We sell remote-control toys under our own brand and have them made under contract. For our next range we want a 1:14 sports car that changes into a standing robot on command from the handset.

1. Volume: 150,000 a year.
2. Driving, it must look like a complete racing car. Standing, it must show a head, arms, chest and legs, and its outline must spread, not just tip up.
3. The change takes no more than 4 s either way, with no help by hand. Both shapes hold without power.
4. It drives and turns on the spot in both shapes, at 0.7 m/s or more on smooth, dry indoor floors.
5. Car: within 400 mm long, 165 mm wide and 100 mm high. Robot: within 340 mm high and 200 mm wide.
6. Mass with battery: 1 kg at most.
7. Half an hour of driving on one charge of our existing pack: 4.8 V, 0.7 Ah, 84 g, 58.4 x 52.4 x 14.8 mm. Its lead ends in a plug that measures 18 x 7.4 x 6.4 mm when joined. The pack is charged outside the toy.
8. The pack sits behind a door that opens only with a tool, and the door's fastener must not come loose from it.
9. It works with our 2.4 GHz handset, and stops if the signal is lost.
10. If a child holds or forces the body during the change, it must give way without damage. Bodywork that spreads or closes may press on a finger with 10 N at most.
11. The robot must not topple on a 10 degree slope, whichever way it faces.
12. Head lamps, tail lamps, a lit chest and sound.
13. It must pass EN 71-1, EN 62115 and ASTM F963.

---

**1. What has to rise, and how hard that is**

Raising the whole car on its tail at the brief's limits means 1 kg at half of 400 mm: 1 x 9.81 x 0.2 = 2 N m. The driven wheels would also have to change places. I leave the tail on the floor instead, with the driven wheels, motors, pack and main board in it. About 0.29 kg then rises, with its centre some 130 mm from the hinge: 0.29 x 9.81 x 0.13 = 0.37 N m. The heavy base also steadies the robot. The 0.29 kg and the 130 mm are estimates.

**2. One hinge that puts the face on the floor**

The figure lies face down under the cabin. The lift axis is 59 mm above the floor and 59 mm behind the plane that becomes the floor, so a 90 degree turn swaps the two. The foremost point of the mask then clears the floor by 5 mm.

**3. A lift that holds, and gives way**

- A brushed 260 motor drives a worm and three spur stages: 36 x 4 x 3 x 3.6 = 1,555 to 1. At 10,000 rpm that is 39 degrees/s unloaded. I count on 33 under load, so 2.7 s.
- The worm is there to hold either shape without current. A plain spur train would need a brake.
- A worm can't be driven back by a child's hand, so a face clutch sits between the stages. Its spring gives 17 N at a radius of 4 mm, and 10.8 to 1 follows it. With about 6 degrees of friction angle, the 52 degree flanks slip at 17 x tan 58° x 4 x 10.8 = 1.2 N m. This leaves room over the 0.85 N m rating and the 0.37 N m of weight.
- The 25 degree flanks, which push the body down, slip at about 0.44 N m.
- At 1.2 N m the sector tooth carries 1,200 / 18 = 67 N. On the 4 mm shaft that is 67 / (4 x 8) = 2 MPa, under the 7 MPa or so usual for slow nylon bearings, so plain bores suffice.

**4. Legs that need no motor**

The shins stay on the base. Two links of 38 and 50 mm join hip and shin. The hip is 87.5 mm from the shin pin when standing, comes as near as 63 mm on the way, and ends at 76 mm. The links, 88 mm together, always reach. A lip keeps the knee short of straight, so it folds forward.

**5. Bodywork that spreads softly**

Front wings open 18 degrees and doors 8 degrees. Motors of their own would add weight to the part that rises. A rigid rod from the base is simpler, but its lever about the lift axis is 7.2 mm at best: 0.85 N m / 7.2 mm = 118 N, or some 35 N on a finger 50 mm from a wing's pivot.

So the rod only pulls a slider down. A spring of 0.6 mm wire pushes it up over 10 mm of travel, with about 8 to 12 N. The slider lifts a lever on each wing, and a horn on the wing opens the door. A lighter spring on each side shuts both, so the motor never closes them on a hand.

**6. Two driven wheels and a caster**

- Each rear wheel has a 130 motor and three 12 to 36 tooth stages, 27 to 1. At 350 rpm a 48 mm tyre runs at 0.88 m/s. Two wheels at 0.03 N m push with 0.06 / 0.024 = 2.5 N.
- Unequal wheel speeds steer in both shapes. Front tyres on the floor would scrub sideways in each turn, so they hang 2 mm clear and a 12 mm caster carries the front.
- The price is grip: as a car, only some 35 to 40% of the weight is on the driven wheels.

**7. Pack, boards and leads**

- The pack has 0.5 mm of room on each side at the mouth of its bay. The plug has a bay beside it.
- The door hooks in on one side and has one captive M3 screw in a brass insert.
- Each motor has its own bridge and resettable fuse. Two leaf switches end the lift's travel, and a 4 s limit backs them up.
- Six lamp leads pass close to the lift axis, where they bend least, and climb the column to three plugs behind the frame.
- On the main board, supply, motors, switches, lamps and speaker have sockets that differ in series or pin count. The three motor sockets are alike, so a test run must catch a swap there.

**8. Materials and moulds**

At 150,000 a year every plastic piece is injection moulded, with 0.5 to 1 degree of draft as a rule.

- ABS for shells and figure, but for a PA6 neck: 2 mm walls in cabin, doors and rear shell, 1.6 mm in wings and most of the figure. Rear shell, wings and doors are painted.
- PA6-GF30 for column and frame, which carry everything that rises.
- Acetal for gears, drive cases, slider, rod and caster. The clutch pinion is PA6, because unlike plastics slide better on each other.
- Polycarbonate for lenses and visor; TPE for tyres and mirrors.
- Rear axles and front wheel pins are made of cold-heading steel wire, knurled for their press fits and nickel-plated.
- Springs are coiled from spring steel. The two boards are FR4.

Bought: motors with pinion or worm, dowel and knurled pins, screws, washers, the insert, speaker, switches, plugs and lamps.

**Order of assembly**

1. Build the two wheel drives. Build the lift in its right case half with column and rod; grease worm, gears, pins and clutch, then close it.
2. Build legs, chest, head, wings and doors aside.
3. Screw shins, caster, speaker, switch, drives, lift and main board to the chassis.
4. Press on the rear wheels, plug in the tail lamps and screw on the rear body.
5. Pin the frame to the column. Add slider, wings, doors, springs and link cover.
6. Add arms and figure, pin the knees to the shins, join the lamp plugs, and screw on the cabin.
7. Fit the pack and its door.

**Service**

The cabin comes off with two screws and frees the lamp plugs. The rear body has four screws, but it can't be lifted past the frame, which is pinned to the column. Gears and main board are therefore not meant to be repaired. The tail lamps have 160 mm of lead, so that at assembly the rear body can lie beside the chassis while they are plugged in.

**Check against the brief**

1. Volume: moulded, headed and bought parts suit it; cavities and cycle times for 150,000 a year have still to be worked out.
2. Appearance: met; the outline grows from 147 to 180 mm wide.
3. Change: 2.7 s by calculation, to be tested. Holding: by the worm, whose lead angle of 4.8 degrees is just under a friction angle of about 6; to be tested with grease. If it creeps, the worm must be thicker, which lowers the lead angle.
4. Speed: 0.88 m/s by calculation, to be tested. Turning on the spot: each driven wheel has its own motor and bridge, and the caster swivels; to be tested in both shapes.
5. Size: met. Car 351 x 147 x 89 mm; robot about 305 high and 180 wide.
6. Mass: met, 0.85 kg by estimate.
7. Running time: 0.7 Ah / 0.9 A = 47 minutes by estimate, to be tested.
8. Battery door: it needs a screwdriver, and a nylon washer with a 2.4 mm bore holds back the screw's 3 mm thread; how hard a pull it stands is to be tested.
9. Handset: to be tested; the controller is to stop the motors when the link drops, but its program isn't in the model yet.
10. Giving way: the greased clutch slips at 1.2 N m; whether teeth and case bear that undamaged must be worked out. Dry, the motor may stall first, so the grease must last or the steep flanks be made flatter. Panels: a shut wing is driven with about 148 N mm, so 3 N at 50 mm and 6 N at its rear corner, 26 mm out. Horn and finger, with levers of about 10 and 16 mm, give a door at most 1.6 times that, so under 5 N at 50 mm. Both are to be measured. The folding body itself misses the 10 N near its hinge: (0.44 + 0.37) / 0.05 = 16 N at 50 mm, and 10 N only from 81 mm outward. A hump in the engine cover keeps fingers from under the cabin's tail. Between the folding legs a finger can be pressed harder, and farther out too. Before release, the force on a finger must be measured at all angles, and every gap that takes a finger and presses it with more than 10 N must be closed to fingers or made to press less. Covers may hide part of the legs. The model doesn't have this change yet: its legs have no covers, and the gaps between them are still open.
11. Slope: the centre of mass is about 30 mm ahead of the rear axle and 85 mm up, so it tips at about 19 degrees; to be tested.
12. Lamps and sound: four head lamps, two tail lamps, a chest board and a speaker are drawn; head lamps, tail lamps and sound still need the controller's program.
13. Standards: to be tested, drops included.

**Trade-offs and open points**

- A hard start while standing can lift the caster, above about 0.035 N m per wheel. The chassis tail touches the floor after about 6.5 degrees and should catch it; if a test shows otherwise, the controller must start the motors more gently.
- The long opening spring has little reserve against fatigue, about 1.2 by estimate. This stays open until its life is tested; if it breaks early, frame and slider must make room for a longer one.
- The wings' short hubs have 0.2 mm of end play, so their tips can rock by about 1.5 mm.
- There are no seals, and no suspension but the hollow tyres. This is a toy for dry floors.

design.py (build123d, millimetres) builds the pieces and their assembly, and ends with product, the parts list, where each made piece names the folder of its shop programs. Its other words: bodies: what moves as one, the first standing still; joins: how the copies of a body hold; joints: a tree, each at 0 in the pose drawn; stops: copies that meet at the end of a range; loops: pins that close a linkage; couples: gears, screws, belts and cables; followers: pushed along until they touch; rolls: how it runs on the floor; springs: their two ends; cables: drawn only; order: each copy with the way it comes from, and how far; show: about six seconds of the product at work; along: threaded on before the wire is fixed; yearly: how many are made in a year; spec: the ratings, loads, sizes and flows of such a product; drives: what moves each axis. Part 1 of 5:

FILE: design.py
"""Radio-controlled 1:14 sports car that stands up as a figure. It is drawn standing.

The tail of the car stays on the floor. All that rises is drawn where it stands, with doors and wings shut:
there the car's nose points up (+z) and its roof to the rear (+y). Left pieces lie at +x.
"""
import math
from functools import cache

from build123d import *


WALL, CAR_WALL, DRAFT = 1.6, 2.0, 1.0  # walls of the figure and the inner pieces, and of the car's shells
SHUT_OFF = 4  # degrees of lean where the halves of a mould meet along the pull
ROOT_R = 0.7  # in the inside corners of the mouldings, where walls, ribs and bosses meet
PLAY, WIDE_PLAY, PRESS = 0.15, 0.2, 0.05  # on the diameter: of a bore on steel, of a bore on a moulded post, and of a seat for a knurl
END_PLAY = 0.2  # at each end of a gear or hub
# Gears, gear pins, worm, the clutch's flanks and the caster's journal and collar run in silicone grease

# Axes across the car, as (y, z)
WHEEL_D = 48
REAR_AXLE = (0, WHEEL_D / 2)
LIFT, LIFT_RANGE = (-47, 59), 90
SHIN_PIN, THIGH_PIN, HIP = (-87, 73), (-87, 123), (-78, 160)
FLOOR = LIFT[0] - LIFT[1]  # y of the plane that is the floor once the car is shut
FRONT_CLEAR = 2  # under the front tyres, which don't steer: the car runs on its rear wheels and the caster
FRONT_AXLE = (FLOOR + WHEEL_D / 2 + FRONT_CLEAR, 214)
# Axes square to the car's floor, as (x, z), and how far they stand open
WING_PIVOT, WING_OPEN = (42, 180), 18
DOOR_PIVOT, DOOR_OPEN = (33, 205), 8

# Self-tapping screws for plastics, 2.3 with a pan head and with a washer head
SCREW_D, SCREW_L, LONG_SCREW_L, PILOT, CLEAR, BOSS = 2.3, 8, 10, 1.8, 2.6, 5.0
HEAD_D, WASHER_D, WASHER_SCREW_L, WELL = 4.4, 7, 5, 5.0
PIN_D, SHAFT_D, LIFT_SHAFT_D = 2, 3, 4

# Loudspeaker, as sold
SPEAKER_D = 28  # outside diameter
SPEAKER_H = 5  # depth over all
SPEAKER_RIM = 2  # width of the gasket on the rim
SPEAKER_RIM_H = 0.6  # gasket thickness
SPEAKER_TRAY = 2.6  # basket depth, rim to floor
SPEAKER_FLOOR = 22  # diameter of the basket's floor
SPEAKER_CUP = 13.5  # magnet cup diameter
SPEAKER_VENT = 2.2  # vents in the floor

# Power switch, as sold
SLIDE_SWITCH_L = 12.7  # body length along the travel
SLIDE_SWITCH_W = 6.9  # body width
SLIDE_SWITCH_H = 8  # body height, along the lever
SLIDE_SWITCH_TURN = 0  # 0: lever up from the board, 90: lever level with the board
SLIDE_SWITCH_MID = 4.0  # height of the body's middle above the board
SLIDE_SWITCH_LEVER = 4  # how far the lever stands out
SLIDE_SWITCH_LEVER_X = 4  # lever size along the travel
SLIDE_SWITCH_LEVER_Y = 3  # lever size across
SLIDE_SWITCH_TRAVEL = 4  # travel from one position to the next
SLIDE_SWITCH_WAYS = 2  # positions
SLIDE_SWITCH_PINS = [[-4.7, 0], [0, 0], [4.7, 0]]  # pins' places on the board, x and y
SLIDE_SWITCH_PEGS = []  # x of the frame's solder legs, if it has them
SLIDE_SWITCH_PIN = 1.2  # pin width

# End switches, as sold
LEAF_BASE, LEAF_SIDE, LEAF_HOLE = (5, 7, 3), 1.5, (-2.5, 3.2)  # length, width and thickness; from the long leaf to the near side; the screw hole
LEAF_L, LEAF_W, LEAF_T, LEAF_PITCH, LEAF_TAG = (13, 8), 2.6, 0.2, 1.2, 2.4  # the two leaves, and their solder tags
LEAF_SWING = 26  # degrees that the leaves may be bent; they close at 5

# Chassis but for its front
CHASSIS_Z, CHASSIS_RIM, BULKHEAD = 6.6, 11.4, (-66, 33.8, 48.6)  # the bulkhead's y, half width and top
DECK = CHASSIS_Z + CAR_WALL
CHASSIS = [(41.8, -66), (43.6, -68.6), (57, -78.6), (65, -78.6, 2), (69, -50, 40), (69, -27.6), (42.6, -27.6, 2), (42.6, 27.6, 2), (68, 27.6), (66.6, 46, 30), (58, 59, 6)]
PACK, BAY, BAY_Y, BAY_TOP = (58.4, 52.4, 14.8), 29.7, (-66.6, -13.2), 23.8
BAY_FRONT = BAY_Y[0] - WALL
PLUG, PLUG_BAY, PLUG_WINDOW, LEAD_GAP = (18, 7.4, 6.4), (-39.5, -31.3, -62, -16), 7.4, 6  # the bay beside the pack, as x and y, takes the plug and the slack of both its leads
PLUG_RIBS = (-6, 4)  # y from the middle of that bay
BATTERY_SCREW, HOOKS, HOOK_W, HOOK_X, DOOR_GAP = (-45.4, -39), (-54, -26), 8, (28, 34), 0.25
DOOR_Y = (BAY_Y[0] + DOOR_GAP, BAY_Y[1] - DOOR_GAP)
BATTERY_DOOR = [(31, DOOR_Y[0], 1), (31, DOOR_Y[1], 1), (-40.6, DOOR_Y[1], 1), (-40.6, -34.8), (-49.6, -34.8, 4), (-49.6, -43.2, 4), (-40.6, -43.2), (-40.6, DOOR_Y[0], 1)]
CAPTIVE_SCREW, WAIST = (3, 10, 5.6, 2.4), (2.3, 5.4)  # thread, length, head across and high; across and long
KEEPER, KEEPER_ROOM, INSERT = (2.4, 6, 0.5), 3.6, (4, 4)  # bore, outside and thickness of the washer that keeps the screw in the door; depth of its recess; across and long
NOSE, NOSE_Z, CASTER_AT, CASTER_TRAIL, CASTER_D, JOURNAL_D = [(10.9, BAY_FRONT + 1), (10.9, -93, 2), (7, -97)], (15.2, 23, 30.4), (0, -117), 4, 12, 5
CASTER_CHEEK = [(-3, CASTER_D + 0.6), (5.6, CASTER_D + 0.6), (CASTER_TRAIL + 3.4, 2.6, 2.6), (CASTER_TRAIL - 3.4, 2.6, 2.6)]  # (y, z)
BULKHEAD_RIBS = [(28.2, -46), (19.4, -58.8)]  # x and rear end of each rib
BULKHEAD_BAND, NOSE_RIB = (16, 43.4, 0.4), (12.1, 13.4, -71)  # half width, lower edge and depth of the step at its top; x and front of the ribs beside the nose
SOLE = [(17, -65), (36, -65), (36, -102, 6), (17, -102, 5)]
SHELL_SCREWS, SHELL_SEAT = [(53, -60), (-53, -60), (44, 51.6), (-44, 51.6)], 32
BOARD_SCREWS, BOARD_Z = [(37.5, 18), (-37.5, 18), (12.4, 46), (-12.4, 46)], 47.4
SWITCH_AT = (-58, -46)
SWITCH_SCREWS = [(SWITCH_AT[0] + x, SWITCH_AT[1]) for x in (-5.6, 5.6)]
SPEAKER_AT, SPEAKER_Z, SPEAKER_SCREWS = (0, 20), 11, [(0, 3.5), (0, 36.5)]

# Rear shell. Rows are (y, x of the flank, height of the wing, height of the deck)
REAR = [(-84, 65.6, 59.2, 64.6), (-68, 69, 59.8, 65), (-40, 71.6, 60.6, 65), (0, 72.2, 61.2, 64.4), (30, 71.4, 60.6, 62.6), (48, 69, 59, 61), (57, 65.4, 57, 59.6), (61, 60.6, 53.6, 57.4)]
REAR_RIM, ARCH_R = 11.6, 26.6
POD = [(80, -81), (57, -81), (42.4, -69.4), (42.2, -66)]  # the front of the shell, in plan
POD_LEDGE = [(41.6, 44.4), (47.8, 48.4, 1), (53.4, 43), (55, 43), (55.8, 75), (20, 75), (20, 44.4)]
POD_PANEL, POD_NOTCH = [(42.8, REAR_RIM), (56.8, REAR_RIM), (56.2, 26), (49, 46.4), (47.8, 47.4), (43.6, 44.6)], [(60.4, 70), (61, 52), (63.4, 49, 1), (72, 49), (72, 70)]
# Rows of the engine cover are (y, half width, rim, top). Its front is a hump about the lift's axis, so that no finger fits under the cabin's tail at any angle
COVER = [(-61.6, 38, 58, 77.4), (-55.4, 40.8, 58, 81), (-47.4, 41.4, 58, 82.4), (-39.4, 41, 58, 81), (-35, 40.6, 58.2, 79), (-31, 40, 58.6, 76), (-24, 38.4, 59.4, 75.2), (-8, 33.6, 61.6, 73),
         (16, 26, 62.4, 68.6), (34, 18, 61.4, 65.8), (40, 13, 61, 64.4)]
COVER_SLOT = (7, -38.8)  # half width and rear end
COVER_RIM, COVER_SEAT, COVER_SCREWS, HATCH = 58, 58.4, [(29, -20), (-29, -20), (0, 23)], [(34.2, -70), (34.2, -34, 4), (22, -26, 4), (18, 14, 6)]
SPOILER_X, SPOILER_SCREWS, SPOILER_SEAT = 69, [(26, 50), (-26, 50)], 61.4
SPOILER = [(42, 71.6, 0.6), (47, 70.8, 20), (62.6, 73.6), (62.6, 74.8), (46, 73.6, 20), (42, 73.2, 0.6)]  # (y, z)
END_PLATE = [(40, 66), (40, 75, 2), (63, 79, 1.5), (63, 60, 2), (50, 55.6, 3)]
INTAKE_AT, INTAKE_SEAT = (57.2, -32), 61.2
INTAKE = [(-9, 2.6, 6.4), (-7, 3.3, 8.6), (-2, 3.4, 8.8), (4, 2.9, 6.4), (9, 2, 2.6)]  # (y, half width, height)
SIDE_DUCT = [(-82.4, 14, 32, 58, 71.4), (-72, 13.6, 34, 61, 73.2), (-58, 14, 35, 67, 73.6), (-42, 15, 33.4, 69.4, 73.6), (-30, 16, 28.6, 69.8, 73.4)]  # (y, z0, z1, x of the rim and of the crown)
DUCT_LIP = [(50, 5), (66, 12), (60.4, 20, 4), (60.4, 27, 4), (66, 35), (50, 40)]
TAIL_LAMP, TAIL_LEAN = (50, 42), 1.5
TAIL_PANEL, TAIL_PEGS, EXHAUST = [(30, -22, 3), (42, -12, 3), (42, 8, 3)], [(34, -2), (-34, -2)], (0, -3)  # about the height of the lamps

# Wheels
RIM_D, RIM_BEAD, SPOKES, TREAD_PITCHES, TYRE_WALL, TYRE_LIP, TYRE_STRETCH = 36, 0.8, 10, 36, 2.6, 3, 0.4
GROOVES = (0.23, 0.41, 0.59, 0.77)  # as parts of the width
FRONT_PIN_L, FRONT_PIN_HEAD, REAR_AXLE_X = 20, (5.4, 1), (17.6, 63.6)

# Gears, 20 degrees
SHIFT, BACKLASH, GEAR_LAND = 0.3, 0.12, 7.6  # in modules; in mm of each mesh; the straight part of a long bore

# Wheel drives: 12 to 36 teeth three times, 27 to 1. Drawn for the left wheel; the right one is the same, turned over
DRIVE_MODULE, DRIVE_PINION, DRIVE_WHEEL = 0.5, 12, 36
DRIVE_SHAFTS = [k * DRIVE_MODULE * (DRIVE_PINION + DRIVE_WHEEL) / 2 for k in range(4)]  # y of axle, two pins and motor
DRIVE_LID, DRIVE_FLOOR, DRIVE_GEARS, DRIVE_FACE, DRIVE_GEAR_L = (17.4, 19), (30.8, 32.4), [19.4, 19.7, 23.1], 2.5, 6.1  # x
DRIVE_SCREWS, DRIVE_FEET, DRIVE_FOOT, AXLE_BEARING = [(6, 11), (6, -11), (44, 0)], [(38.6, -7.6), (25, 51)], 2, 39.6
MOTOR_130, MOTOR_260, MOTOR_BOSS, MOTOR_SHAFT_D = (20.1, 15.1, 25), (23.8, 26.9), (6.1, 1.6), 2
MOTOR_STOP = DRIVE_FLOOR[1] + MOTOR_130[2] + 1.6
MOTOR_FACE = 10.8  # from the middle of the worm to the front of its motor

# Lift: a worm on 36 teeth, then 12 to 48, 10 to 30 and 10 to 36, in all 1555 to 1. Stages are (module, teeth of the pinion, teeth of the wheel)
SECTOR, FINAL_STAGE, CLUTCH_STAGE, WORM_TEETH, WORM_D = (1, 10, 36), (0.8, 10, 30), (0.5, 12, 48), 36, 6
SECTOR_TEETH, TRAIN_ANGLES = 12, (-55, 0, 15)  # from shaft to shaft, counted from +y toward +z
CASE_X, LIFT_FEET, LIFT_FOOT = 12.5, [(19.4, -54), (20.4, -21)], 32.6
LIFT_ROOM = [(-59.8, 27, 2), (7.3, 27), (7.3, 19.6), (38.4, 19.6, 2), (38.4, 44.4, 2), (10, 44.4, 2.4), (7.6, 55, 4), (-9, 57, 2.4), (-24.6, 71.4, 2), (-47, 71.4, 8), (-58.4, 58, 8)]
CASE_SCREWS, CASE_MOUTH = [(-3, 60.6), (42.6, 32), (-2.6, 22.8)], (-21.2, 42)  # it is open ahead of this y and over this z
CASE_SLOT, CASE_SLOT_W, LEAD_IN = (-51.8, 65), 3.2, 0.5  # leads are laid from above into a slot in each side, which ends here
HUB_D, SHIELD_D, STOP_PIN = 31, 42, (20.5, -16)  # radius and angle of the pin that the shield meets when the figure stands
SWITCH_PEG_R, SWITCH_PEG_D, END_SWITCH_X = 14.4, 3, -7.1
SWITCH_TOUCH, SWITCH_PRESSED = 9, 13  # at an end of the lift the peg bends the leaves so far from their root, by so many degrees: half of what they bear
CLUTCH_X, CLUTCH_FLANKS, CLUTCH_SPRING = (-5, -4.2), (52, 25), (0.7, 7, 10)  # wire, outside, free length
COLUMN_FOOT, COLUMN_FOOT_W = (120, 5, 28), 3  # z, and length at tip and root, of the fin that lies on the caster's nose when the car is shut

# Legs. Rows are (z, x0, x1, y of the front, fullness)
SHIN_RIM, LEG_RIM, SOLE_Z = -66.2, -70, 8.2
SHIN = [(SOLE_Z, 14, 40.4, -105, 0.75), (14, 14, 40.2, -104.5, 0.72), (18, 14.3, 39.4, -101.5, 0.68), (23, 15, 37.4, -94, 0.62), (28, 15.4, 34.6, -86.5, 0.62),
        (33, 15.3, 33.7, -84.5, 0.62), (48, 13.3, 34, -85, 0.64), (65, 10.7, 34, -86, 0.7), (78.4, 9.4, 33, -86, 0.75)]
KNEE = [(79, 9, 32.6, -87.8, 0.72), (86, 8.6, 32.5, -89.6, 0.66), (94, 7.8, 32.3, -92, 0.6), (104, 7.2, 32, -93, 0.6), (112, 6, 32.2, -93.2, 0.68),
        (123, 4.8, 32.8, -93.6, 0.75), (137, 4.8, 32.8, -93.8, 0.68)]
THIGH = [(111, 6, 32.3, -93.2, 0.68), (123, 4.8, 32.9, -93.6, 0.75), (137, 5, 32.8, -93.8, 0.68), (143, 7, 32.4, -93.4, 0.62), (151, 11.6, 31.5, -92.4, 0.56),
         (160, 16.3, 30, -90, 0.52), (166, 18.4, 28, -87, 0.5), (169.5, 19.2, 26.4, -83.5, 0.5), (171, 20.4, 24.6, -80, 0.5)]
LOWER_TONGUE, UPPER_TONGUE, SEAM = (18.3, 27.6), (10.3, 26.8), 0.3
KNUCKLE, CHEEK_R = 4.4, 10.4
KNEE_STOP, KNEE_STOP_Y = (15.4, 22.2, 132.6, 141), (-91.7, -89.3)  # x and z, and y, of the lip behind the knee's upper tongue
SHIN_PLATES = [[(16.8, 65.4), (29.6, 65.4), (28.8, 39.6), (20, 39.6)],  # greave
               [(21.8, 38.6), (27.2, 38.6), (27.6, 34.6), (26.6, 30.8), (22.4, 30.8), (21.4, 34.6)],  # ankle
               [(21, 29.6), (28, 29.6), (31.6, 25), (29.6, 22.6), (20.4, 22.6), (18.4, 25)],  # instep
               [(20.6, 21.6), (30.4, 21.6), (35, 18), (33, 15.2), (19.4, 15.2), (17.6, 18)],
               [(19.6, 14.2), (33.2, 14.2), (36.4, 11.8), (36.4, 9.2), (17, 9.2), (17, 11.8)]]  # toe cap
SHIN_SCREWS = [(24.5, 33), (24, 43)]
KNEE_GUARD = [(35, 105.5), (28.4, 105.5), (26.2, 93.4, 3), (21.5, 91.4, 12), (15.8, 92, 3), (11.4, 102.6), (5, 102.6), (5, 93.6), (9.8, 92, 1), (13.8, 85, 4), (21, 83.4, 14), (28.4, 86.2, 4), (35, 89.4)]
GUARD_RIDGE = [(30.4, 100), (28, 90.4, 4), (21.4, 87.8, 12), (14.6, 88.8, 4), (9.6, 97.6)]
GUARD_PEGS, GUARD_BACK = [(17.5, 88), (25, 88.4)], -79

# Torso. Rows are (z, half width, y of the crown, fullness)
TORSO_SEAM, CHEST, DISC_D, LENS_RING, LENS_D, RING_FACE = HIP[0], (0, 215), 31.6, 10.5, 8.4, -99
CHEST_FRONT = [(175, 23.6, -89.5, 0.55), (184, 23.8, -91, 0.52), (190, 25.2, -92.6, 0.52), (197, 27.7, -94.6, 0.55), (205, 28.8, -96, 0.58), (215, 29, -96.8, 0.6),
               (225, 28.8, -96, 0.58), (229.6, 27.4, -94.6, 0.54), (233, 20.5, -93, 0.5), (236.4, 13.4, -90.5, 0.5), (239.6, 9.4, -87, 0.5)]
BELLY_FRONT = [(141, 4.4, -86, 0.6), (143, 5.8, -88.6, 0.6), (151, 10.2, -92, 0.6), (160, 15.1, -93.2, 0.6), (169, 17.7, -93.4, 0.6), (178, 18.6, -93.2, 0.6),
               (190, 18.6, -93.8, 0.6), (199, 17, -93, 0.6)]
BACK_Y = -66.5
CHEST_BACK = [(z, half, min(BACK_Y, TORSO_SEAM + 0.6 * half), 0.55) for z, half, _, _ in CHEST_FRONT]
BELLY_BACK = [(z, half, min(BACK_Y - 1.5, TORSO_SEAM + 0.9 * half), 0.55) for z, half, _, _ in BELLY_FRONT]
BREASTPLATE = [(0, 189.4), (12, 195), (13.8, 197.6), (16.4, 199.4), (32, 205), (32, 230), (24, 230.6), (12, 234), (0, 234)]
RIB_PLATE = [(31, 202.6), (18.8, 198.2), (17.8, 194), (19.6, 190.4), (24, 184.4), (31, 184.4)]
BELLY_PLATES = [[(14, 188.6), (12, 193), (2.4, 188.8), (0.8, 184.4), (3.6, 181.4), (11.6, 183.2)],
                [(14, 175.6), (12, 180.6), (2.6, 178), (0.8, 173.6), (1.4, 169.8), (12, 171)]]
GROIN_PLATE = [(4.4, 149.4), (7, 157.6), (12, 164.6), (10.4, 168.4)]
CHEST_PLATES = [[(20.8, 211.4), (27.6, 212.6), (27.4, 205.6), (18.2, 202.6)], [(21.2, 214.6), (27.6, 215.4), (26.4, 223), (21.6, 228.4), (16.4, 229), (20.6, 221.6)]]
NECKLINE = [(5.4, 235.2), (8.6, 237), (6.6, 243)]
TORSO_SCREWS = [(22.4, 216), (0, 167), (-22.4, 216)]
NECK_SCREWS, NECK_PLATE, NECK_W, NECK_FLANGE = [(0, 218.5), (0, 228.5)], (-83, -80.4), 9.6, (1.8, -87.4)  # thickness and y of the flanges
DISC_POSTS, TORSO_CABLE, TORSO_CABLE_D = [(12.6, 221), (0, 201), (-12.6, 221)], (-9.5, 215.6), 8
DISC_BACK, LENS_WEB, CHEST_BOARD_Y, BOARD_T = RING_FACE + 3.2, 1.2, -90.4, 1.6
DISC_KEY = (2, 16.2, 18.2)  # width, inner and outer radius of the key that keeps the chest disc from turning
BOARD_PEG, BOARD_PEG_HOLE, BOARD_PEG_LEAD = (0, 12.4), 2.5, 0.7  # place, hole and chamfer of the peg that sets the chest board's lamps behind the lenses

# Helmet
HELMET_SEAM, HELMET_WALL = NECK_PLATE[0], 2.4
HELMET_FRONT = [(240.4, 8.8, -96.4, 0.32), (242.4, 11.2, -97.8, 0.33), (244.8, 13.1, -98.6, 0.36), (252, 13.8, -99.4, 0.42), (260.5, 13.8, -99.6, 0.48), (265.4, 13.2, -99, 0.5),
                (268.6, 10.6, -96, 0.48), (271.2, 6.6, -91.6, 0.46), (272.6, 2.4, -86.6, 0.46)]
MASK = [(237.4, 0.9, -98.8, 1.6, -97.4, -95.6), (242, 2.2, -100.4, 6.4, -96, -92), (248.6, 3.4, -100.8, 10.4, -95, -91)]  # (z, x and y of the prow, x and y of the edge, y of the back)
BROW = [(11.4, 266), (11.4, 267.2), (9, 270), (3, 271.6), (1.4, 269.6)]
BROW_LAND = [(z, 12.9, -98.4, 0.5) for z in (260, 275)]  # it leaves the brow a blunt edge over the visor
FACE_PLATES = [[(11.8, 259.8), (5.4, 255.4), (4, 251.8), (10.8, 254.2)], [(11.4, 251.4), (13.4, 251.4), (12.8, 244.8), (9, 243.4)]]
HELMET_BACK = [(z, half, HELMET_SEAM + 1.05 * half, 0.46) for z, half, _, _ in HELMET_FRONT]
VISOR = [(3, 251.8), (4.4, 256), (15, 262.8), (15, 265.4), (9.6, 266.6, 6)]
VISOR_BACK, HELMET_SCREW, HELMET_PEGS = -90.4, (0, 249), [(5.5, 263), (-5.5, 263)]
EAR = [(12, 248), (14.4, 250), (15.4, 258.6), (14.2, 262.6), (12, 264)]

# Arms, drawn as they stand
ARM_RIM = -70
ARM = [(148.6, 52.2, 70, -92.4, 0.52), (152, 51.8, 69.8, -92.6, 0.52), (155.5, 50.6, 68.6, -91.4, 0.5), (162, 47.8, 66, -92.2, 0.52), (169.5, 45.8, 62.8, -91.6, 0.54),
       (173.5, 45.2, 60.8, -89.4, 0.52), (178, 43.2, 58.6, -88.8, 0.54), (184, 41.2, 55.2, -88.2, 0.56), (190, 37.9, 52, -87.2, 0.56), (197, 35, 50.4, -87.6, 0.54),
       (206, 33, 49, -88.4, 0.52), (213.5, 31.6, 47.6, -88.8, 0.52), (217.5, 30.8, 47.6, -90.8, 0.56), (225, 30.5, 46.2, -90.6, 0.6), (229.6, 30.5, 44.4, -87.8, 0.6),
       (231.8, 30.8, 41.8, -83.4, 0.58), (232.6, 32, 39, -78, 0.55)]
ARM_BANDS = [[(28, 211.4), (50, 215.2), (50, 212), (28, 208)],  # under the shoulder
             [(43, 171), (46.6, 181, 2), (53, 183.4, 3), (58.6, 178.4, 2), (64, 177.4), (53, 173.6, 20)],  # elbow guard
             [(50, 151.6), (59, 157, 10), (71, 155.6), (71, 153.2), (59.4, 154.8, 8), (50, 149.2)]]  # cuff
ARM_SCREWS = [(39.4, 217), (42.6, 197.5)]
ELBOW_PAD = [(49.4, 199.2, 1.2), (43, 198, 1.2), (46, 184, 1.8), (52.6, 185.6, 1.8)]
FIST_RIM, WRIST, FIST_SCREW, ELBOW_PEG = -76, 4, (59.6, 159), (45.6, 193)
FIST = [(136.5, 60, 66, -88, 0.55), (138.6, 57.4, 68, -92.5, 0.6), (142, 55.7, 69.2, -95, 0.62), (145.5, 55.7, 69.7, -95.6, 0.6), (149, 55.9, 67.8, -95, 0.56), (153.4, 55.8, 64.6, -93.4, 0.55)]

# Frame and spreading gear. A spring pushes the slider up as far as the rod lets it; the slider lifts the wings' levers, and a horn on each wing pushes its door open.
FRAME, LEVERS, LINK_COVER, HUB_FACE = (-57.4, -55.4), (-61.8, -57.8), (-64.3, -62.7), -65.4  # layers from y to y
CHANNEL_Y, SLIDE_PLAY, RAIL_W = (FRAME[0] + LINK_COVER[1]) / 2, 0.15, 1.5  # between frame and cover lie the rod's peg, the slider and the springs
ROD_PIVOT, ROD_L, ROD_X, ROD_W, ROD_PEG_D = (-44.6, 65.8), 96, (-6.2, -4.2), 5, 3
SLIDER_W, SLIDER_BAR, SLIDER_TAIL, SLIDER_LUG, OVERRUN = 10, (13.6, 4.4), (0.6, 4.6), 3, 0.5  # half length and height of the cross bar; x of the tail
OPEN_SPRING, SHUT_SPRING = (0.6, 5, 38, 60, 39), (0.4, 5, 24, 40, 17)  # wire, outside, coils, free length, and length when the figure stands
SHUT_SPRING_X, SPRING_ROOM, SPRING_NOTCH = 18.2, 0.6, 1.5
WING_TIP, WING_TIP_D, LEVER_EDGE = (12, 175.2), 6, 173.4  # the round tip of a wing's lever, and z of its lower edge
WING_HORN, HORN_D, FINGER_D, FINGER_ANGLE = (35.3, 187.5), 4.4, 4, 33
DOOR_TAB, STOP_LUG = (13.4, 210), (16, 20, 3)  # tip and top of the door's tab; x and height of the lugs that wing and door shut against
DOOR_PLATE = [(28, 199), (37.8, 191.2), (41.6, 190), (51.4, 191.4), (51.4, 222), (37, 222, 3), (28, 210)]
FIGURE_POSTS, LINK_COVER_SCREWS = [(9.5, 208), (-9.5, 208), (11.6, 163), (-11.6, 163)], [(24.4, 196), (-24.4, 196)]
CABIN_SCREWS, CABIN_PEGS = [(35, 167), (-35, 167)], [(22, 205), (-22, 205)]
COLUMN_W, COLUMN_PINS, COLUMN_LUGS = 8, [(-50, 167), (-50, 185)], [(1, 96), (-1, 118), (1, 140)]  # side and z of the lugs
PIVOT_D, WING_RING_D, CAP_D, CAP_T = 8, 16.4, 13.4, 2
FRAME_FOOT, ROD_RAILS = 146, (6.6, 165.6)  # inner x and top of the rails beside the rod
SPRING_TAB = [(5, 214, 1), (5, 227.4, 2)]  # on frame and link cover: the two keep the long opening spring straight
LINK_COVER_OUTLINE = [(8.4, FRAME_FOOT, 2), (8.4, 167, 1), (33, 170.6, 2), (33, 183, 3), (28, 191, 3), (28, 198, 3), (23, 204.8, 2), (6.2, 204.8, 0.6), (6.2, 212), *SPRING_TAB]
FRAME_RIBS = [([(6, 171), (42, 175)], 5.6), ([(6, 190), (25, 200.4)], 5.6), ([(42, 169), (42, 183), (34.4, 192), (33.4, 200)], 3)]  # line and height
FRAME_OUTLINE = [(9, FRAME_FOOT, 2), (17, 158, 4), (30, 161.5, 6), (40, 162.5, 4), (49.6, 180, 12), (38.4, 195, 8), (39.8, 211.4, 6), (16, 214, 6), *SPRING_TAB]
LAMP_PLUG, LAMP_PLUGS = (13, 6, 4.4), {"left": (20, 179), "right": (-20, 179), "chest": (-20, 188)}  # in-line plugs on the back of the frame

# Cabin. Rows are (z, half width, height of the rim, x of the shoulder, height of the roof); heights count from the floor of the shut car
CABIN = [(77, 40, 60, 26, 78), (88, 45, 55, 34, 82.6), (100, 48, 52.5, 35.5, 83.6), (118, 50.7, 52, 35.5, 83.6), (136, 52.4, 52, 35, 83.6), (152, 52.8, 52, 34, 82.4),
         (166, 51.2, 52, 34, 77.4), (182, 48, 52, 34, 69.6), (198, 45, 51.4, 33, 61.6), (212, 42.2, 50.4, 31, 56), (226, 38.6, 48.4, 26, 53.4), (241, 36.4, 45, 17, 50.6),
         (256, 21, 39.6, 9, 47.2), (271, 12, 35, 5, 42.8), (282, 5.5, 30, 2.8, 38.2), (287.6, 3.8, 22, 2.2, 32.6), (292.4, 2.2, 16.4, 1.3, 24.6)]
CABIN_TAIL = [(27.6, 72), (33.4, 89.4), (40.5, 109), (48, 104.8), (62, 97), (62, 72)]
CABIN_NOSE = [(45, 240), (22.8, 240.6, 1), (14.8, 255.4, 30), (9.1, 271.4, 30), (5.9, 280), (5.9, 288), (45, 288)]
WINDSCREEN, BONNET_VENT = [(36, 192, 6), (28.4, 158, 4)], [(0, 229, 2), (6.6, 212.6, 1)]
SIDE_WINDOW, WINDOW_SILL = [(35.4, 120, 2), (35, 152, 3), (42, 180), (56, 180), (56, 137)], [(67.6, 110), (64.4, 152), (63.8, 166, 30), (60.8, 182)]  # in plan, and as (height, z)
BONNET_BEAD = (192, 241, 2, 0.7)  # from z to z, width and height of the bead that blunts each low edge of the bonnet
BONNET_RIB = [(58, 203), (50.7, 203), (50.7, 215), (42, 229), (40.4, 241), (38.6, 260), (35.8, 283), (58, 283)]  # (height, z) of the three ribs under the bonnet
BONNET_NOTCH = [(30, 200), (50.7, 200), (50.7, 228, 1), (38, 234)]  # (height, z) of the room for the opening spring in the middle rib
SCOOP = [(104, 4, 85.2), (114, 7.6, 86.8), (132, 11, 88.2), (146, 12.4, 88.8), (152, 12.8, 89)]  # (z, half width, height)
SCOOP_RIM, SCOOP_PEGS, SCOOP_LIP = 80, [(0, 126), (0, 140)], (86.4, 24.8, 5.4, 1.6)  # height, width, depth and length of the oval lip

# Front wings. Rows are (z at the middle of the car, sweep, x of the flank, height of the crown, height of the valley)
WING = [(174.6, 0, 67.2, 56, 54), (198, 0, 68, 60, 53.6), (215, 0, 68.6, 60.6, 52.4), (230, 0, 68.8, 59, 50.6), (243, 0.02, 68.4, 55, 47), (257, 0.09, 66.8, 49, 43),
        (271, 0.19, 64.4, 40.6, 38.6), (284, 0.28, 61.4, 34.4, 34.6), (290, 0.32, 58.6, 30.6, 32.6), (291.6, 0.33, 57, 27, 30.4)]
WING_EDGE = [(56, 170), (50, 180), (45.4, 200, 60), (39.4, 226, 60), (37.2, 240.8), (23.4, 241.4), (15.6, 255.8, 30), (9.9, 271.6, 30), (6.2, 281), (5.6, 300)]
WING_SILL = [(52.4, 150), (52.4, 228, 22), (33, 243.1, 8), (25.4, 243.6), (25.4, 262), (11.4, 265.4), (11.4, 310)]  # (height, z)
WING_MOUTH = [(-20, 0), (53.6, 0), (52.6, 19, 3), (46, 25.4, 8), (20, 29, 60), (-20, 29.6)]  # (x, height)
RIM_HEIGHT, HEAD_LAMPS, LAMP_OVAL = 9, [(55.4, 252.6), (47.8, 254.6)], (6.2, 17)
LAMP_SEATS = [(48, 250.4), (47.2, 251.4)]  # height of each lamp's axis, and z of the shoulder for its flange
TRAY_SCREWS = [((29, 273.8), 27), ((59.2, 240.6), 46.4)]  # place, and height of the seat
MIRROR_FOOT, MIRROR_SEAT, MIRROR_GRIP = (56.6, 226), 61, 4.2
WING_POST, WING_POST_CORE = (48, 58.4, 175, 184.6), (53.8, 180.6)  # x and z of the hollow post between skin and hub
WING_RIBS = [[(52, 183), (46, 226)], [(57.6, 183), (57.6, 223)]]  # under the skin, from the post
TRAY = [(0.6, 283), (0.6, 298.6, 1.2), (8, 298.2, 30), (40.4, 289, 120), (58.6, 280.4, 12), (62.4, 269, 60), (68.8, 248.4), (64, 247.8), (64, 236, 0.5), (59.4, 236.6, 2), (55.2, 239.8, 2), (53.6, 244.6),
        (46.4, 246.2), (44, 248), (40.4, 248), (31.6, 241.2), (23, 241, 2), (16.2, 254.6, 6), (15.8, 263), (10.8, 271.6), (6.6, 279), (6.2, 283)]
TRAY_STEP = [(-10, 290), (18.8, 284.6, 2.8), (27.2, 269, 3), (37.6, 264.2, 3), (41.4, 251), (41.4, 225), (-10, 225)]
TRAY_WELL = (41, 76, 215, 253)
TRAY_RIB = [(1.6, 293), (12.4, 290.6), (28.6, 285.4), (43.4, 279.4, 40), (56, 271.6, 12), (64, 252.8)]
TRAY_DECK, DUCT, TRAY_MARKS = 28, [(34, 10), (54, 10), (52, 21.4, 3), (35, 24, 3)], [(32, 288), (53.6, 278.2)]
DUCT_ROOF = 20  # height of the hollow behind the brake duct
FENCE, FENCE_TOP = [(60.9, 261.4), (64.2, 252.4)], 25
CANARDS, CANARD_PLAN = [[(12.8, 262), (14, 256, 14), (18.2, 250.4)], [(18, 262), (19.2, 256, 14), (23.8, 249.8)]], [(61.2, 261), (70, 261), (70, 250), (65, 250)]  # (height, z), and (x, z)

# Doors. Rows are (z, x of the flank)
DOOR = [(93.6, 69), (100, 70.6), (112, 71.6), (145, 70.2), (170, 70.2), (196, 71.3)]
DOOR_TOP, WELL_WALL, WELL_LEAN, WELL_R = 50.4, (50.6, 52.2), 0.4, (1.5, 1)
DOOR_EDGE = [(55.9, 90), (58.2, 123, 60), (58.2, 133, 60), (62.4, 174, 8), (59.6, 188), (59.6, 200)]
DOOR_GUSSET = [(44.6, 191), (49.4, 188.2), (53, 186.6), (68.4, 186.6), (68.4, 190), (52.2, 197.4), (44.6, 197.4)]  # the roof of the wheel well
DOOR_LIP = [(DOOR_TOP - 1, 120), (DOOR_TOP - 10, 158), (DOOR_TOP - 10, 187), (DOOR_TOP - 1, 187)]  # (height, z) of the stiffening lip under that edge
DOOR_TAIL = [(0, 116.4), (RIM_HEIGHT + 3, 115.6), (19, 111.6, 2), (24, 107), (37, 95.3, 6), (60, 93.8)]  # (height, z)
TAIL_FLANGE, TAIL_VENT, DOOR_RIBS = 64.6, (66.6, 110, 5.6), (128, 172)  # inner x of the flange; inner x, z and size of the vent in it; z of the ribs under the top
DOOR_ARCH = [(0, 199.4), (RIM_HEIGHT, 193), (22, 187.8, 20), (60, 187.4)]  # (height, z)
WHEEL_X, FRONT_TYRE_W, REAR_TYRE_W, REAR_WHEEL_X = 53, 20, 25, 44  # x of the inner faces
STUB_X, FRONT_PIN_SEAT = WHEEL_X + 6, FRONT_TYRE_W - 0.8

# Boards and pins
MAIN_BOARD, CHEST_BOARD_D, CHEST_SOCKET = (-41, 41, 12.6, 49.4), 31, (0, -7.4)
SOCKET_PITCH = {"EH": 2.5, "PH": 2, "PicoBlade": 1.25}  # JST EH (3 A), JST PH (2 A) and Molex PicoBlade (1 A)
# Each socket is (series, pins, x, 1 at the rear edge of the main board or -1 at its front edge). Supply, motors, switches, lamps and speaker differ in series or pins, so that no lead fits where it does harm
SOCKETS = {"supply": ("EH", 2, -30, -1), "end switches": ("PH", 4, -20, -1), "body lamps": ("PH", 6, 24, -1), "right motor": ("PH", 2, -34, 1), "right tail lamp": ("PicoBlade", 2, -22, 1),
           "speaker": ("PicoBlade", 3, -4.4, 1), "lift motor": ("PH", 2, 4.4, 1), "left tail lamp": ("PicoBlade", 2, 22, 1), "left motor": ("PH", 2, 34, 1)}
GEAR_PIN_L, LIFT_PIN_L, HIP_SHAFT_L, SHIN_PIN_L, THIGH_PIN_L, CROSS_PIN_L = 14, 32, 58, 16, 24, 12


def point(axis, p, q, h):
    """The place h along an axis, and (p, q) on the two others in the order x, y, z."""
    return Vector({"x": (h, p, q), "y": (p, h, q), "z": (p, q, h)}[axis])


def both(half):
    """A whole outline from its half at +x."""
    return [*half, *flipped([c for c in half if c[0]])]


def flipped(corners):
    return [(-c[0], *c[1:]) for c in reversed(corners)]


def polar(centre, radius, degrees):
    return centre[0] + radius * math.cos(math.radians(degrees)), centre[1] + radius * math.sin(math.radians(degrees))


def turns(corners, inset=0):
    """For each corner of an outline that is drawn in by inset: its tip, the ways in and out, and the angle between them."""
    flat = [Vector(c[0], c[1]) for c in corners]
    hand = math.copysign(1, sum(a.cross(b).Z for a, b in zip(flat, flat[1:] + flat[:1])))
    for before, here, after in zip(flat[-1:] + flat, flat, flat[1:] + flat[:1]):
        come, go = (here - before).normalized(), (after - here).normalized()
        yield here + Vector(0, 0, hand).cross(come + go) * (inset / (1 + come.dot(go))), come, go, math.atan2(come.cross(go).Z, come.dot(go)) * hand


def outline(corners, axis, h, inset=0):
    """A face through corners (p, q) or (p, q, radius), drawn in by inset."""
    place, stops = lambda v: point(axis, v.X, v.Y, h), []
    for corner, (tip, come, go, turn) in zip(corners, turns(corners, inset)):
        radius = corner[2] - math.copysign(1, turn) * inset if corner[2:] and corner[2] else 0
        if radius > 0.05:
            leg, bulge = radius * math.tan(abs(turn) / 2), radius / math.cos(turn / 2) - radius
            stops.append([place(v) for v in (tip - come * leg, tip + (go - come).normalized() * bulge, tip + go * leg)])
        else:
            stops.append([place(tip)])
    arcs = [Edge.make_three_point_arc(*s) for s in stops if len(s) == 3]
    lines = [Edge.make_line(a[-1], b[0]) for a, b in zip(stops, stops[1:] + stops[:1]) if (a[-1] - b[0]).length > 1e-4]
    return Face(Wire(lines + arcs))


def prism(corners, axis, a, b, draft=DRAFT, inset=0):
    """An outline extruded along an axis from a to b. It has its size at a, and narrows by the draft."""
    way = point(axis, 0, 0, b - a)
    solid = Solid.extrude(outline(corners, axis, a, inset), way)
    sides = [f for f in solid.faces() if abs(f.normal_at().dot(way)) < 1e-3]
    return solid.draft(sides, Plane(point(axis, 0, 0, a), z_dir=way), draft) if draft else solid


def block(p0, p1, q0, q1, axis, a, b, draft=DRAFT, r=0, inset=0):
    return prism([(p0, q0, r), (p1, q0, r), (p1, q1, r), (p0, q1, r)], axis, a, b, draft, inset)


def post(at, d, axis, a, b, draft=DRAFT / 2):
    """A round boss, pin or hole, d across at a."""
    base, high = Plane(point(axis, *at, a), z_dir=point(axis, 0, 0, b - a)), abs(b - a)
    if draft:
        return Solid.make_cone(d / 2, d / 2 - high * math.tan(math.radians(draft)), high, base)
    return Solid.make_cylinder(d / 2, high, base)


def bore(at, d, axis, a, b):
    return post(at, d, axis, a, b, 0)


def pilot(at, axis, a, b):
    """A cored hole for a tapping screw, with its mouth at a."""
    return post(at, PILOT + 0.08, axis, a, b, 0.6)


def sharp_edges(solid, inside=True):
    """The edges of a solid in which two faces meet in an inside corner, or else in an outside one."""
    sides = {}
    for face in solid.faces():
        for edge in face.edges():
            sides.setdefault(edge, []).append(face)
    across = {edge: faces[0].normal_at(edge @ 0.5) - faces[-1].normal_at(edge @ 0.5) for edge, faces in sides.items()}
    return [edge for edge, way in across.items() if way.length > 0.5 and solid.is_inside(edge @ 0.5 + way * 0.02) == inside]


def coved(solids, r=ROOT_R):
    """Walls, ribs and bosses joined, with a radius in the corners between them."""
    joined = solids[0].fuse(*solids[1:]).solid()
    return joined.fillet(r, sharp_edges(joined))


def lying(edges, axis, h):
    """The edges that lie at h along an axis."""
    return [edge for edge in edges if all(abs((edge @ t).dot(point(axis, 0, 0, 1)) - h) < 1e-3 for t in (0, 0.5, 1))]


def rooted(solids, axis, h, way=1, r=ROOT_R, between=False):
    """Ribs and bosses that rise from a floor at h, one way or the other along an axis, with a radius at their roots, and if asked between them too."""
    floor = block(-400, 400, -400, 400, axis, h, h - 30 * way, 0)
    joined = floor.fuse(*solids).solid()
    corners = sharp_edges(joined)
    return Compound((joined.fillet(r, corners if between else lying(corners, axis, h)) - floor).solids())


def rounded(pocket, axis, h, r=ROOT_R):
    """A pocket whose floor at h along an axis meets its sides in a radius."""
    return pocket.fillet(r, lying(pocket.edges(), axis, h))


def ribbed(room, ribs, r=ROOT_R):
    """The room inside a curved shell, less the ribs and bosses that hang from its skin, with a radius at their roots."""
    left = room.cut(*ribs).solid()
    roof = left.faces().filter_by(GeomType.BSPLINE).sort_by(SortBy.AREA)[-1]
    return left.fillet(r, [edge for root in roof.inner_wires() for edge in root.edges()])


def blunt(corners, r):
    """An outline with a radius of at least r at each corner."""
    return [(c[0], c[1], max([r, *c[2:]])) for c in corners]


def band(line, width):
    """The outline of a strip along a line of corners."""
    flat, sides = [Vector(c[0], c[1]) for c in line], ([], [])
    ways = [(b - a).normalized() for a, b in zip(flat, flat[1:])]
    for corner, here, come, go in zip(line, flat, ways[:1] + ways, ways + ways[-1:]):
        out, turn = Vector(0, 0, width / 2).cross(come + go) / (1 + come.dot(go)), math.copysign(width / 2, come.cross(go).Z)
        for side, hand in zip(sides, (1, -1)):
            side.append((here.X + hand * out.X, here.Y + hand * out.Y, corner[2] - hand * turn if corner[2:] else 0))
    return sides[0] + sides[1][::-1]


def even(rows, count=300):
    """Rows at even steps, on curves that pass through the given ones and never overshoot them."""
    steps = [math.hypot(b[0] - a[0], max(abs(v - u) for u, v in zip(a[1:], b[1:]))) for a, b in zip(rows, rows[1:])]
    rates = [[(v - u) / h for u, v in zip(a, b)] for a, b, h in zip(rows, rows[1:], steps)]
    slopes = [rates[0], *([2 * p * q / (p + q) if p * q > 0 else 0 for p, q in zip(a, b)] for a, b in zip(rates, rates[1:])), rates[-1]]
    out = []
    for i in range(count + 1):
        s, k = i * sum(steps) / count, 0
        while k < len(steps) - 1 and s > steps[k]:
            s, k = s - steps[k], k + 1
        t, h = s / steps[k], steps[k]
        out.append([(1 + 2 * t) * (1 - t) ** 2 * a + t * (1 - t) ** 2 * h * p + t * t * (3 - 2 * t) * b + t * t * (t - 1) * h * q
                    for a, b, p, q in zip(rows[k], rows[k + 1], slopes[k], slopes[k + 1])])
    return out


def skin(rows, section, wall=0, first=0, last=0, count=18):
    """A smooth solid through rows; section turns a row into the control points of an arch, which a straight line closes.

    With wall it is the room inside such a shell, and runs out past the rim; with a negative wall, the level of a raised panel.
    first and last shorten it at the ends, or lengthen it if negative.
    """
    fine = even(rows)
    kept = [k for k, r in enumerate(fine) if rows[0][0] + first - 1e-6 <= r[0] <= rows[-1][0] - last + 1e-6]
    wires = []
    for i in range(count + 1):
        k = kept[round(i * (len(kept) - 1) / count)]
        station = fine[k][0] + (min(first, 0) if i == 0 else -min(last, 0) if i == count else 0)
        net, before, after = (section(*r) for r in ([station, *fine[k][1:]], fine[max(k - 5, 0)], fine[min(k + 5, len(fine) - 1)]))
        if wall:
            net = drawn_in(net, [b - a for a, b in zip(before, after)], wall)
        spans = len(net) - 3
        arch = Edge.make_bspline(net, [0] * 3 + list(range(spans + 1)) + [spans] * 3, 3)
        wires.append(Wire([arch, Edge.make_line(net[-1], net[0])]))
    return Solid.make_loft(wires)


def drawn_in(net, along, wall):
    """A section's control points moved inward in their plane, further where the surface slopes, so that the wall stays even."""
    normal = sum(((a - net[0]).cross(b - net[0]) for a, b in zip(net, net[1:])), Vector()).normalized()
    ways, out = [(b - a).normalized() for a, b in zip(net, net[1:])], []
    for here, run, come, go in zip(net, along, ways[:1] + ways, ways + ways[-1:]):
        inward = normal.cross(come + go) / (1 + come.dot(go))
        out.append(here + inward * (wall * min(math.hypot(1, run.dot(inward.normalized()) / run.dot(normal)), 2.2)))
    past, across = 0.6 + abs(wall) / 2, (net[-1] - net[0]).normalized().cross(normal)
    out[0], out[-1] = out[0] - ways[0] * past, out[-1] + ways[-1] * past
    out[-1] += across * (out[0] - out[-1]).dot(across)
    return out


def arch(rim, rows):
    """Sections of a limb that is open at y = rim, from rows (z, x0, x1, y of the crown, fullness). Sides and ends have draft."""
    middle, reach = (rows[0][0] + rows[-1][0]) / 2, (rows[-1][0] - rows[0][0]) / 2

    def section(z, x0, x1, crown, full):
        half, deep = (x1 - x0) / 2, crown - rim
        side = [(half, 0), (half - 0.045 * full * abs(deep), full * deep), (0.9 * full * half, deep), (0, deep)]
        return [Vector(x0 + half + x, rim + y, z + 0.02 * abs(y) * (middle - z) / reach) for x, y in both(side)[:4] + flipped(side[:3])]
    return section


def limb(rows, rim, wall=0, first=0, last=0):
    return skin(rows, arch(rim, rows), wall, first, last, max(18, 2 * len(rows)))


def centred(rows):
    """Rows (z, half width, y of the crown, fullness) as rows of a limb."""
    return [(z, -half, half, crown, full) for z, half, crown, full in rows]


def common(a, *others):
    """What a solid shares with any of the others."""
    return Compound([s for b in others for s in (a & b).solids()])


def relief(level, outlines, back, draft=0, out=FLOOR - 6):
    """Raised panels: what outlines, drawn along y from back to out, cut from a level."""
    return common(level, *(prism(c, "y", back, out, draft) for c in outlines))


def plates(level, high, outlines):
    """Armour plates with sloping edges. Their outlines are seen from the front, and their faces lie in a level that is high above the skin."""
    punches = []
    for corners in outlines:
        tops = [min(p.Y for p, _ in level.find_intersection_points(Axis((x, FLOOR - 6, z), (0, 1, 0)))) for x, z in corners]
        foot, face = ([turn[0] for turn in turns(corners, inset)] for inset in (-0.3, high + 0.2))
        rings = [(foot, [max(tops) + high + 2] * len(tops)), (foot, [y + high + 0.4 for y in tops]), (face, [y - 0.4 for y in tops]), (face, [min(tops) - 5] * len(tops))]
        punches.append(Solid.make_loft([Wire.make_polygon([(v.X, y, v.Y) for v, y in zip(*ring)]) for ring in rings], ruled=True))
    return common(level, *punches)


def sunk(level, outlines, back, out=FLOOR - 6):
    """Cutters for grooves and sunk panels: outlines drawn along y from back to out, down to a level."""
    return Compound([s for c in outlines for s in (prism(c, "y", back, out, 0) - level).solids()])


def oval(at, d, long, axis, a, b, draft=0):
    """An elliptic pin or hole, d across its first coordinate and long across its second."""
    taper = abs(b - a) * math.tan(math.radians(draft))
    seats = [Plane(point(axis, *at, h), x_dir=point(axis, 0, 1, 0), z_dir=point(axis, 0, 0, b - a)) for h in (a, b)]
    return Solid.make_loft([Wire([Edge.make_ellipse(long / 2 - less, d / 2 - less, seat)]) for seat, less in zip(seats, (0, taper))], ruled=True)


def stadium(a, b, width):
    """The outline of a bar with round ends about two centres."""
    way = (Vector(*b) - Vector(*a)).normalized() * (width / 2)
    ends = [Vector(*a) - way, Vector(*b) + way]
    return [(p, q, width / 2 - 0.01) for p, q, _ in band([(v.X, v.Y) for v in ends], width)]

def swung(at, pivot, degrees):
    """Where a point goes when it turns about a pivot, from the first coordinate toward the second."""
    reach = Vector(at[0] - pivot[0], at[1] - pivot[1]).rotate(Axis.Z, degrees)
    return pivot[0] + reach.X, pivot[1] + reach.Y


def mirrored(places):
    return [*places, *((-p, q) for p, q in places if p)]


def pair(*outlines):
    return [*outlines, *map(flipped, outlines)]


def other_hand(piece):
    with BuildPart() as twin:
        add(piece)
        mirror(about=Plane.YZ, mode=Mode.REPLACE)
    return twin.part


def make_speaker_basket():
    a, b, g = SPEAKER_D / 2 - SPEAKER_RIM - 0.8, SPEAKER_FLOOR / 2, -SPEAKER_RIM_H
    with BuildPart() as basket:
        with BuildSketch(Plane.XZ):  # 0.5 mm sheet, pressed to a tray with a flat rim
            with BuildLine():
                Polyline((0, -SPEAKER_TRAY), (b, -SPEAKER_TRAY), (a, g), (SPEAKER_D / 2, g), (SPEAKER_D / 2, g - 0.5), (a + 0.5, g - 0.5), (b + 0.4, -SPEAKER_TRAY - 0.5), (0, -SPEAKER_TRAY - 0.5), close=True)
            make_face()
        revolve(axis=Axis.Z)
        with PolarLocations((SPEAKER_CUP + SPEAKER_FLOOR) / 4, 6):
            Cylinder(SPEAKER_VENT / 2, 100, mode=Mode.SUBTRACT)
        with Locations((0, 0, -SPEAKER_H)):
            Cylinder(SPEAKER_CUP / 2, SPEAKER_H - SPEAKER_TRAY, align=(Align.CENTER, Align.CENTER, Align.MIN))  # the magnet in its cup
        fillet(basket.edges().group_by(Axis.Z)[0], 0.5)
    return basket.part


def make_speaker_cone():
    a, g, c = SPEAKER_D / 2 - SPEAKER_RIM, -SPEAKER_RIM_H, SPEAKER_CUP * 0.36
    roll, low = 0.07 * SPEAKER_D, -SPEAKER_TRAY + 0.6
    with BuildPart() as cone:
        with BuildSketch(Plane.XZ):  # rim, roll, cone and dome: one curve drawn twice, 0.25 mm apart
            with BuildLine():
                for up in (0, 0.25):
                    Line((a - 0.02, g + up), (a - 0.8, g + up))
                    ThreePointArc((a - 0.8, g + up), (a - 0.8 - roll / 2, g + up + 0.1 * roll), (a - 0.8 - roll, g + up))
                    Line((a - 0.8 - roll, g + up), (c, low + up))
                    ThreePointArc((c, low + up), (c / 2, low + up + 0.19 * c), (0, low + up + 0.25 * c))
                Line((a - 0.02, g), (a - 0.02, g + 0.25))
                Line((0, low + 0.25 * c), (0, low + 0.25 * c + 0.25))
            make_face()
        revolve(axis=Axis.Z)
    return cone.part


def make_speaker_gasket():
    with BuildPart() as gasket:
        Cylinder(SPEAKER_D / 2, SPEAKER_RIM_H, align=(Align.CENTER, Align.CENTER, Align.MAX))
        Cylinder(SPEAKER_D / 2 - SPEAKER_RIM, SPEAKER_RIM_H, align=(Align.CENTER, Align.CENTER, Align.MAX), mode=Mode.SUBTRACT)
    return gasket.part


def make_speaker_terminals():
    wide = (SPEAKER_FLOOR - SPEAKER_CUP) / 2 - 0.6
    with BuildPart() as terminals:
        with Locations((0, -(SPEAKER_FLOOR + SPEAKER_CUP) / 4, -SPEAKER_TRAY - 0.5)):
            Box(SPEAKER_CUP * 0.38, wide, 0.6, align=(Align.CENTER, Align.CENTER, Align.MAX))
        with Locations((-SPEAKER_CUP * 0.1, -(SPEAKER_FLOOR + SPEAKER_CUP) / 4, -SPEAKER_TRAY - 1.1), (SPEAKER_CUP * 0.1, -(SPEAKER_FLOOR + SPEAKER_CUP) / 4, -SPEAKER_TRAY - 1.1)):
            Cylinder(min(wide, SPEAKER_CUP * 0.2) * 0.4, 0.2, align=(Align.CENTER, Align.CENTER, Align.MAX))  # solder
    return terminals.part


def make_slide_switch_body():
    run = SLIDE_SWITCH_TRAVEL * (SLIDE_SWITCH_WAYS - 1)
    with BuildPart() as body:
        with Locations(Location((0, 0, SLIDE_SWITCH_MID), (SLIDE_SWITCH_TURN, 0, 0))):
            Box(SLIDE_SWITCH_L - 0.4, SLIDE_SWITCH_W - 0.4, SLIDE_SWITCH_H)  # base
            with Locations((0, 0, 0.4)):
                Box(SLIDE_SWITCH_L, SLIDE_SWITCH_W, SLIDE_SWITCH_H - 0.8)  # steel frame folded round it
            with Locations((0, 0, SLIDE_SWITCH_H / 2)):
                Box(SLIDE_SWITCH_LEVER_X + run + 0.2, SLIDE_SWITCH_LEVER_Y + 0.2, 2, mode=Mode.SUBTRACT)
        with Locations(*[(x, y, -1.2) for x, y in SLIDE_SWITCH_PINS]):
            Box(SLIDE_SWITCH_PIN, 0.4, 4)
        for x in SLIDE_SWITCH_PEGS:
            with Locations((x, 0, -1)):
                Box(0.3, 1.1, 4)
    return body.part


def make_slide_switch_lever():
    with BuildPart() as lever:  # drawn at the -x end of its travel
        with Locations(Location((-SLIDE_SWITCH_TRAVEL * (SLIDE_SWITCH_WAYS - 1) / 2, 0, SLIDE_SWITCH_MID), (SLIDE_SWITCH_TURN, 0, 0))):
            with Locations((0, 0, SLIDE_SWITCH_H / 2 - 0.95)):
                Box(SLIDE_SWITCH_LEVER_X, SLIDE_SWITCH_LEVER_Y, SLIDE_SWITCH_LEVER + 0.95, align=(Align.CENTER, Align.CENTER, Align.MIN))
    return lever.part


def make_leaf_switch_base():
    """Drawn about the root of its leaves, which point along +x and are pressed toward +y."""
    long, wide, thick = LEAF_BASE
    with BuildPart() as base:
        add(block(-long, 0, -LEAF_SIDE, wide - LEAF_SIDE, "z", -thick / 2, thick / 2, 0, 0.4))
        add([block(-long - LEAF_TAG, -long, y - LEAF_T / 2, y + LEAF_T / 2, "z", -0.8, 0.8, 0) for y in (0, LEAF_PITCH)])
        add([bore(LEAF_HOLE, SCREW_D + 0.1, "z", -thick, thick), bore((0, LEAF_PITCH / 2), 2.1, "z", -thick, thick)], mode=Mode.SUBTRACT)
    return base.part


def make_leaf_switch_leaves():
    """Both leaves with their contacts, turning as one about their root"""
    with BuildPart() as leaves:
        add(bore((0, LEAF_PITCH / 2), 2, "z", -LEAF_W / 2, LEAF_W / 2))
        add([block(0, long, y - LEAF_T / 2, y + LEAF_T / 2, "z", -LEAF_W / 2, LEAF_W / 2, 0) for long, y in zip(LEAF_L, (0, LEAF_PITCH))])
        add([bore((LEAF_L[1] - 1, 0), 1.2, "y", y, y + way * 0.3) for y, way in ((0, 1), (LEAF_PITCH, -1))])
    return leaves.part


def rear_section(y, flank, wing, deck):
    side = [(flank, REAR_RIM), (flank - 0.8, 36), (flank - 1.6, wing - 7), (flank - 5.6, wing + 0.4), (flank - 17, wing + 0.2), (flank - 23, wing - 1), (flank - 29, deck), (flank - 38, deck), (0, deck)]
    return [Vector(x, y - (z - REAR_RIM) * math.tan(math.radians(TAIL_LEAN)) * max(y, 0) / REAR[-1][0], z) for x, z in both(side)]


def rear_skin(wall=0):
    return skin(REAR, rear_section, wall, -1 if wall > 0 else 0, max(wall, 0), 20)


def pod_front(wall=0):
    return prism([*both(POD), (-80, -100), (80, -100)], "z", 8, 80, -1.5, -wall)


def rear_body(wall=0):
    """The rear shell as a solid: its front is cut back between the side pods, for legs and cabin."""
    ahead = block(-90, 90, -100, -68.6 + wall, "z", 38, 85, -DRAFT)
    ledges = [prism(c, "y", -60, -95, 0, -wall) & ahead for c in pair(POD_LEDGE)]
    return rear_skin(wall).cut(pod_front(wall), *ledges, block(-41.6, 41.6, -90, -62, "z", 44.4 - wall, 80, -DRAFT, 0, -wall))


def wheel_arches(gain=0):
    """Round about the axle; below it their edges lean apart, and the halves of the mould with them."""
    (y, z), lean = REAR_AXLE, math.radians(SHUT_OFF)
    foot, top = (ARCH_R / math.cos(lean) - h * math.tan(lean) for h in (-z, ARCH_R))
    return prism([(y - foot, 0), (y + foot, 0), (y + top, z + ARCH_R, ARCH_R - 0.3), (y - top, z + ARCH_R, ARCH_R - 0.3)], "x", -100, 100, 0, -gain)


def tail_seat(side=0):
    """The plane of the tail at a lamp, or between the two, with its normal to the rear."""
    x, z = TAIL_LAMP
    return Plane((side * x, REAR[-1][0] - (z - REAR_RIM) * math.tan(math.radians(TAIL_LEAN)), z), x_dir=(-1, 0, 0), z_dir=Vector(0, 1, 0).rotate(Axis.X, TAIL_LEAN))


def tail_holes(length=6):
    return [Solid.make_cylinder(d / 2, length, seat.offset(-3)) for d, seat in (
        *((3.1, tail_seat(s)) for s in (1, -1)), *((2.6, Plane(tail_seat().location * Pos(*at))) for at in TAIL_PEGS))]


def make_rear_shell():
    room = rear_body(CAR_WALL).solid()
    room = room.fillet(0.4 * CAR_WALL, [edge for edge in sharp_edges(room, False) if (edge @ 0.5).Z > REAR_RIM])
    bosses = [post(at, BOSS, "z", SHELL_SEAT, 70, -0.5) for at in SHELL_SCREWS] + [post(at, BOSS + 3.2, "z", COVER_SEAT - WALL, 70, -DRAFT) for at in COVER_SCREWS]
    with BuildPart() as shell:
        add(rear_body())
        add([prism(c, "y", -68, -90, 0) - pod_front(-0.6) for c in pair(POD_PANEL)])
        add([prism(c, "y", -70, -90, 0) & pod_front(0.6) for c in pair(POD_NOTCH)], mode=Mode.SUBTRACT)
        add([*(post(at, 8, "z", 55, SPOILER_SEAT, 8) for at in SPOILER_SCREWS), *(block(x - 4.4, x + 4.4, y - 10, y + 10, "z", 57, INTAKE_SEAT, 8, 3) for x, y in mirrored([INTAKE_AT]))])
        add(ribbed(room, bosses), mode=Mode.SUBTRACT)
        add([wheel_arches(), prism(both(HATCH), "z", 0, 80, 0)], mode=Mode.SUBTRACT)
        add(common(rear_skin(CAR_WALL / 2), *(post(at, 5.4, "z", SPOILER_SEAT - 3.8, 70, -0.5) for at in SPOILER_SCREWS)))
        add([pilot(at, "z", SHELL_SEAT, SHELL_SEAT + SCREW_L) for at in SHELL_SCREWS] + [bore(at, CLEAR, "z", 50, 70) for at in SPOILER_SCREWS + COVER_SCREWS], mode=Mode.SUBTRACT)
        add([post(at, BOSS + 0.2, "z", COVER_SEAT, 70, -DRAFT) for at in COVER_SCREWS], mode=Mode.SUBTRACT)
        add([*(bore(at, 2.1, "z", 50, 70) for at in mirrored([INTAKE_AT])), *tail_holes()], mode=Mode.SUBTRACT)
    return shell.part


def cover_section(y, half, rim, top):
    side = [(half + 3, rim), (half + 1, rim + 0.52 * (top - rim)), (0.7 * half, top - 0.22 * (top - rim)), (0.34 * half, top), (0, top)]
    return [Vector(x, y + (z - rim) * 0.03 * (-10 - y) / 50, z) for x, z in both(side)]


def cover_body(wall=0):
    return skin(COVER, cover_section, wall, wall, 2 * wall, 28)
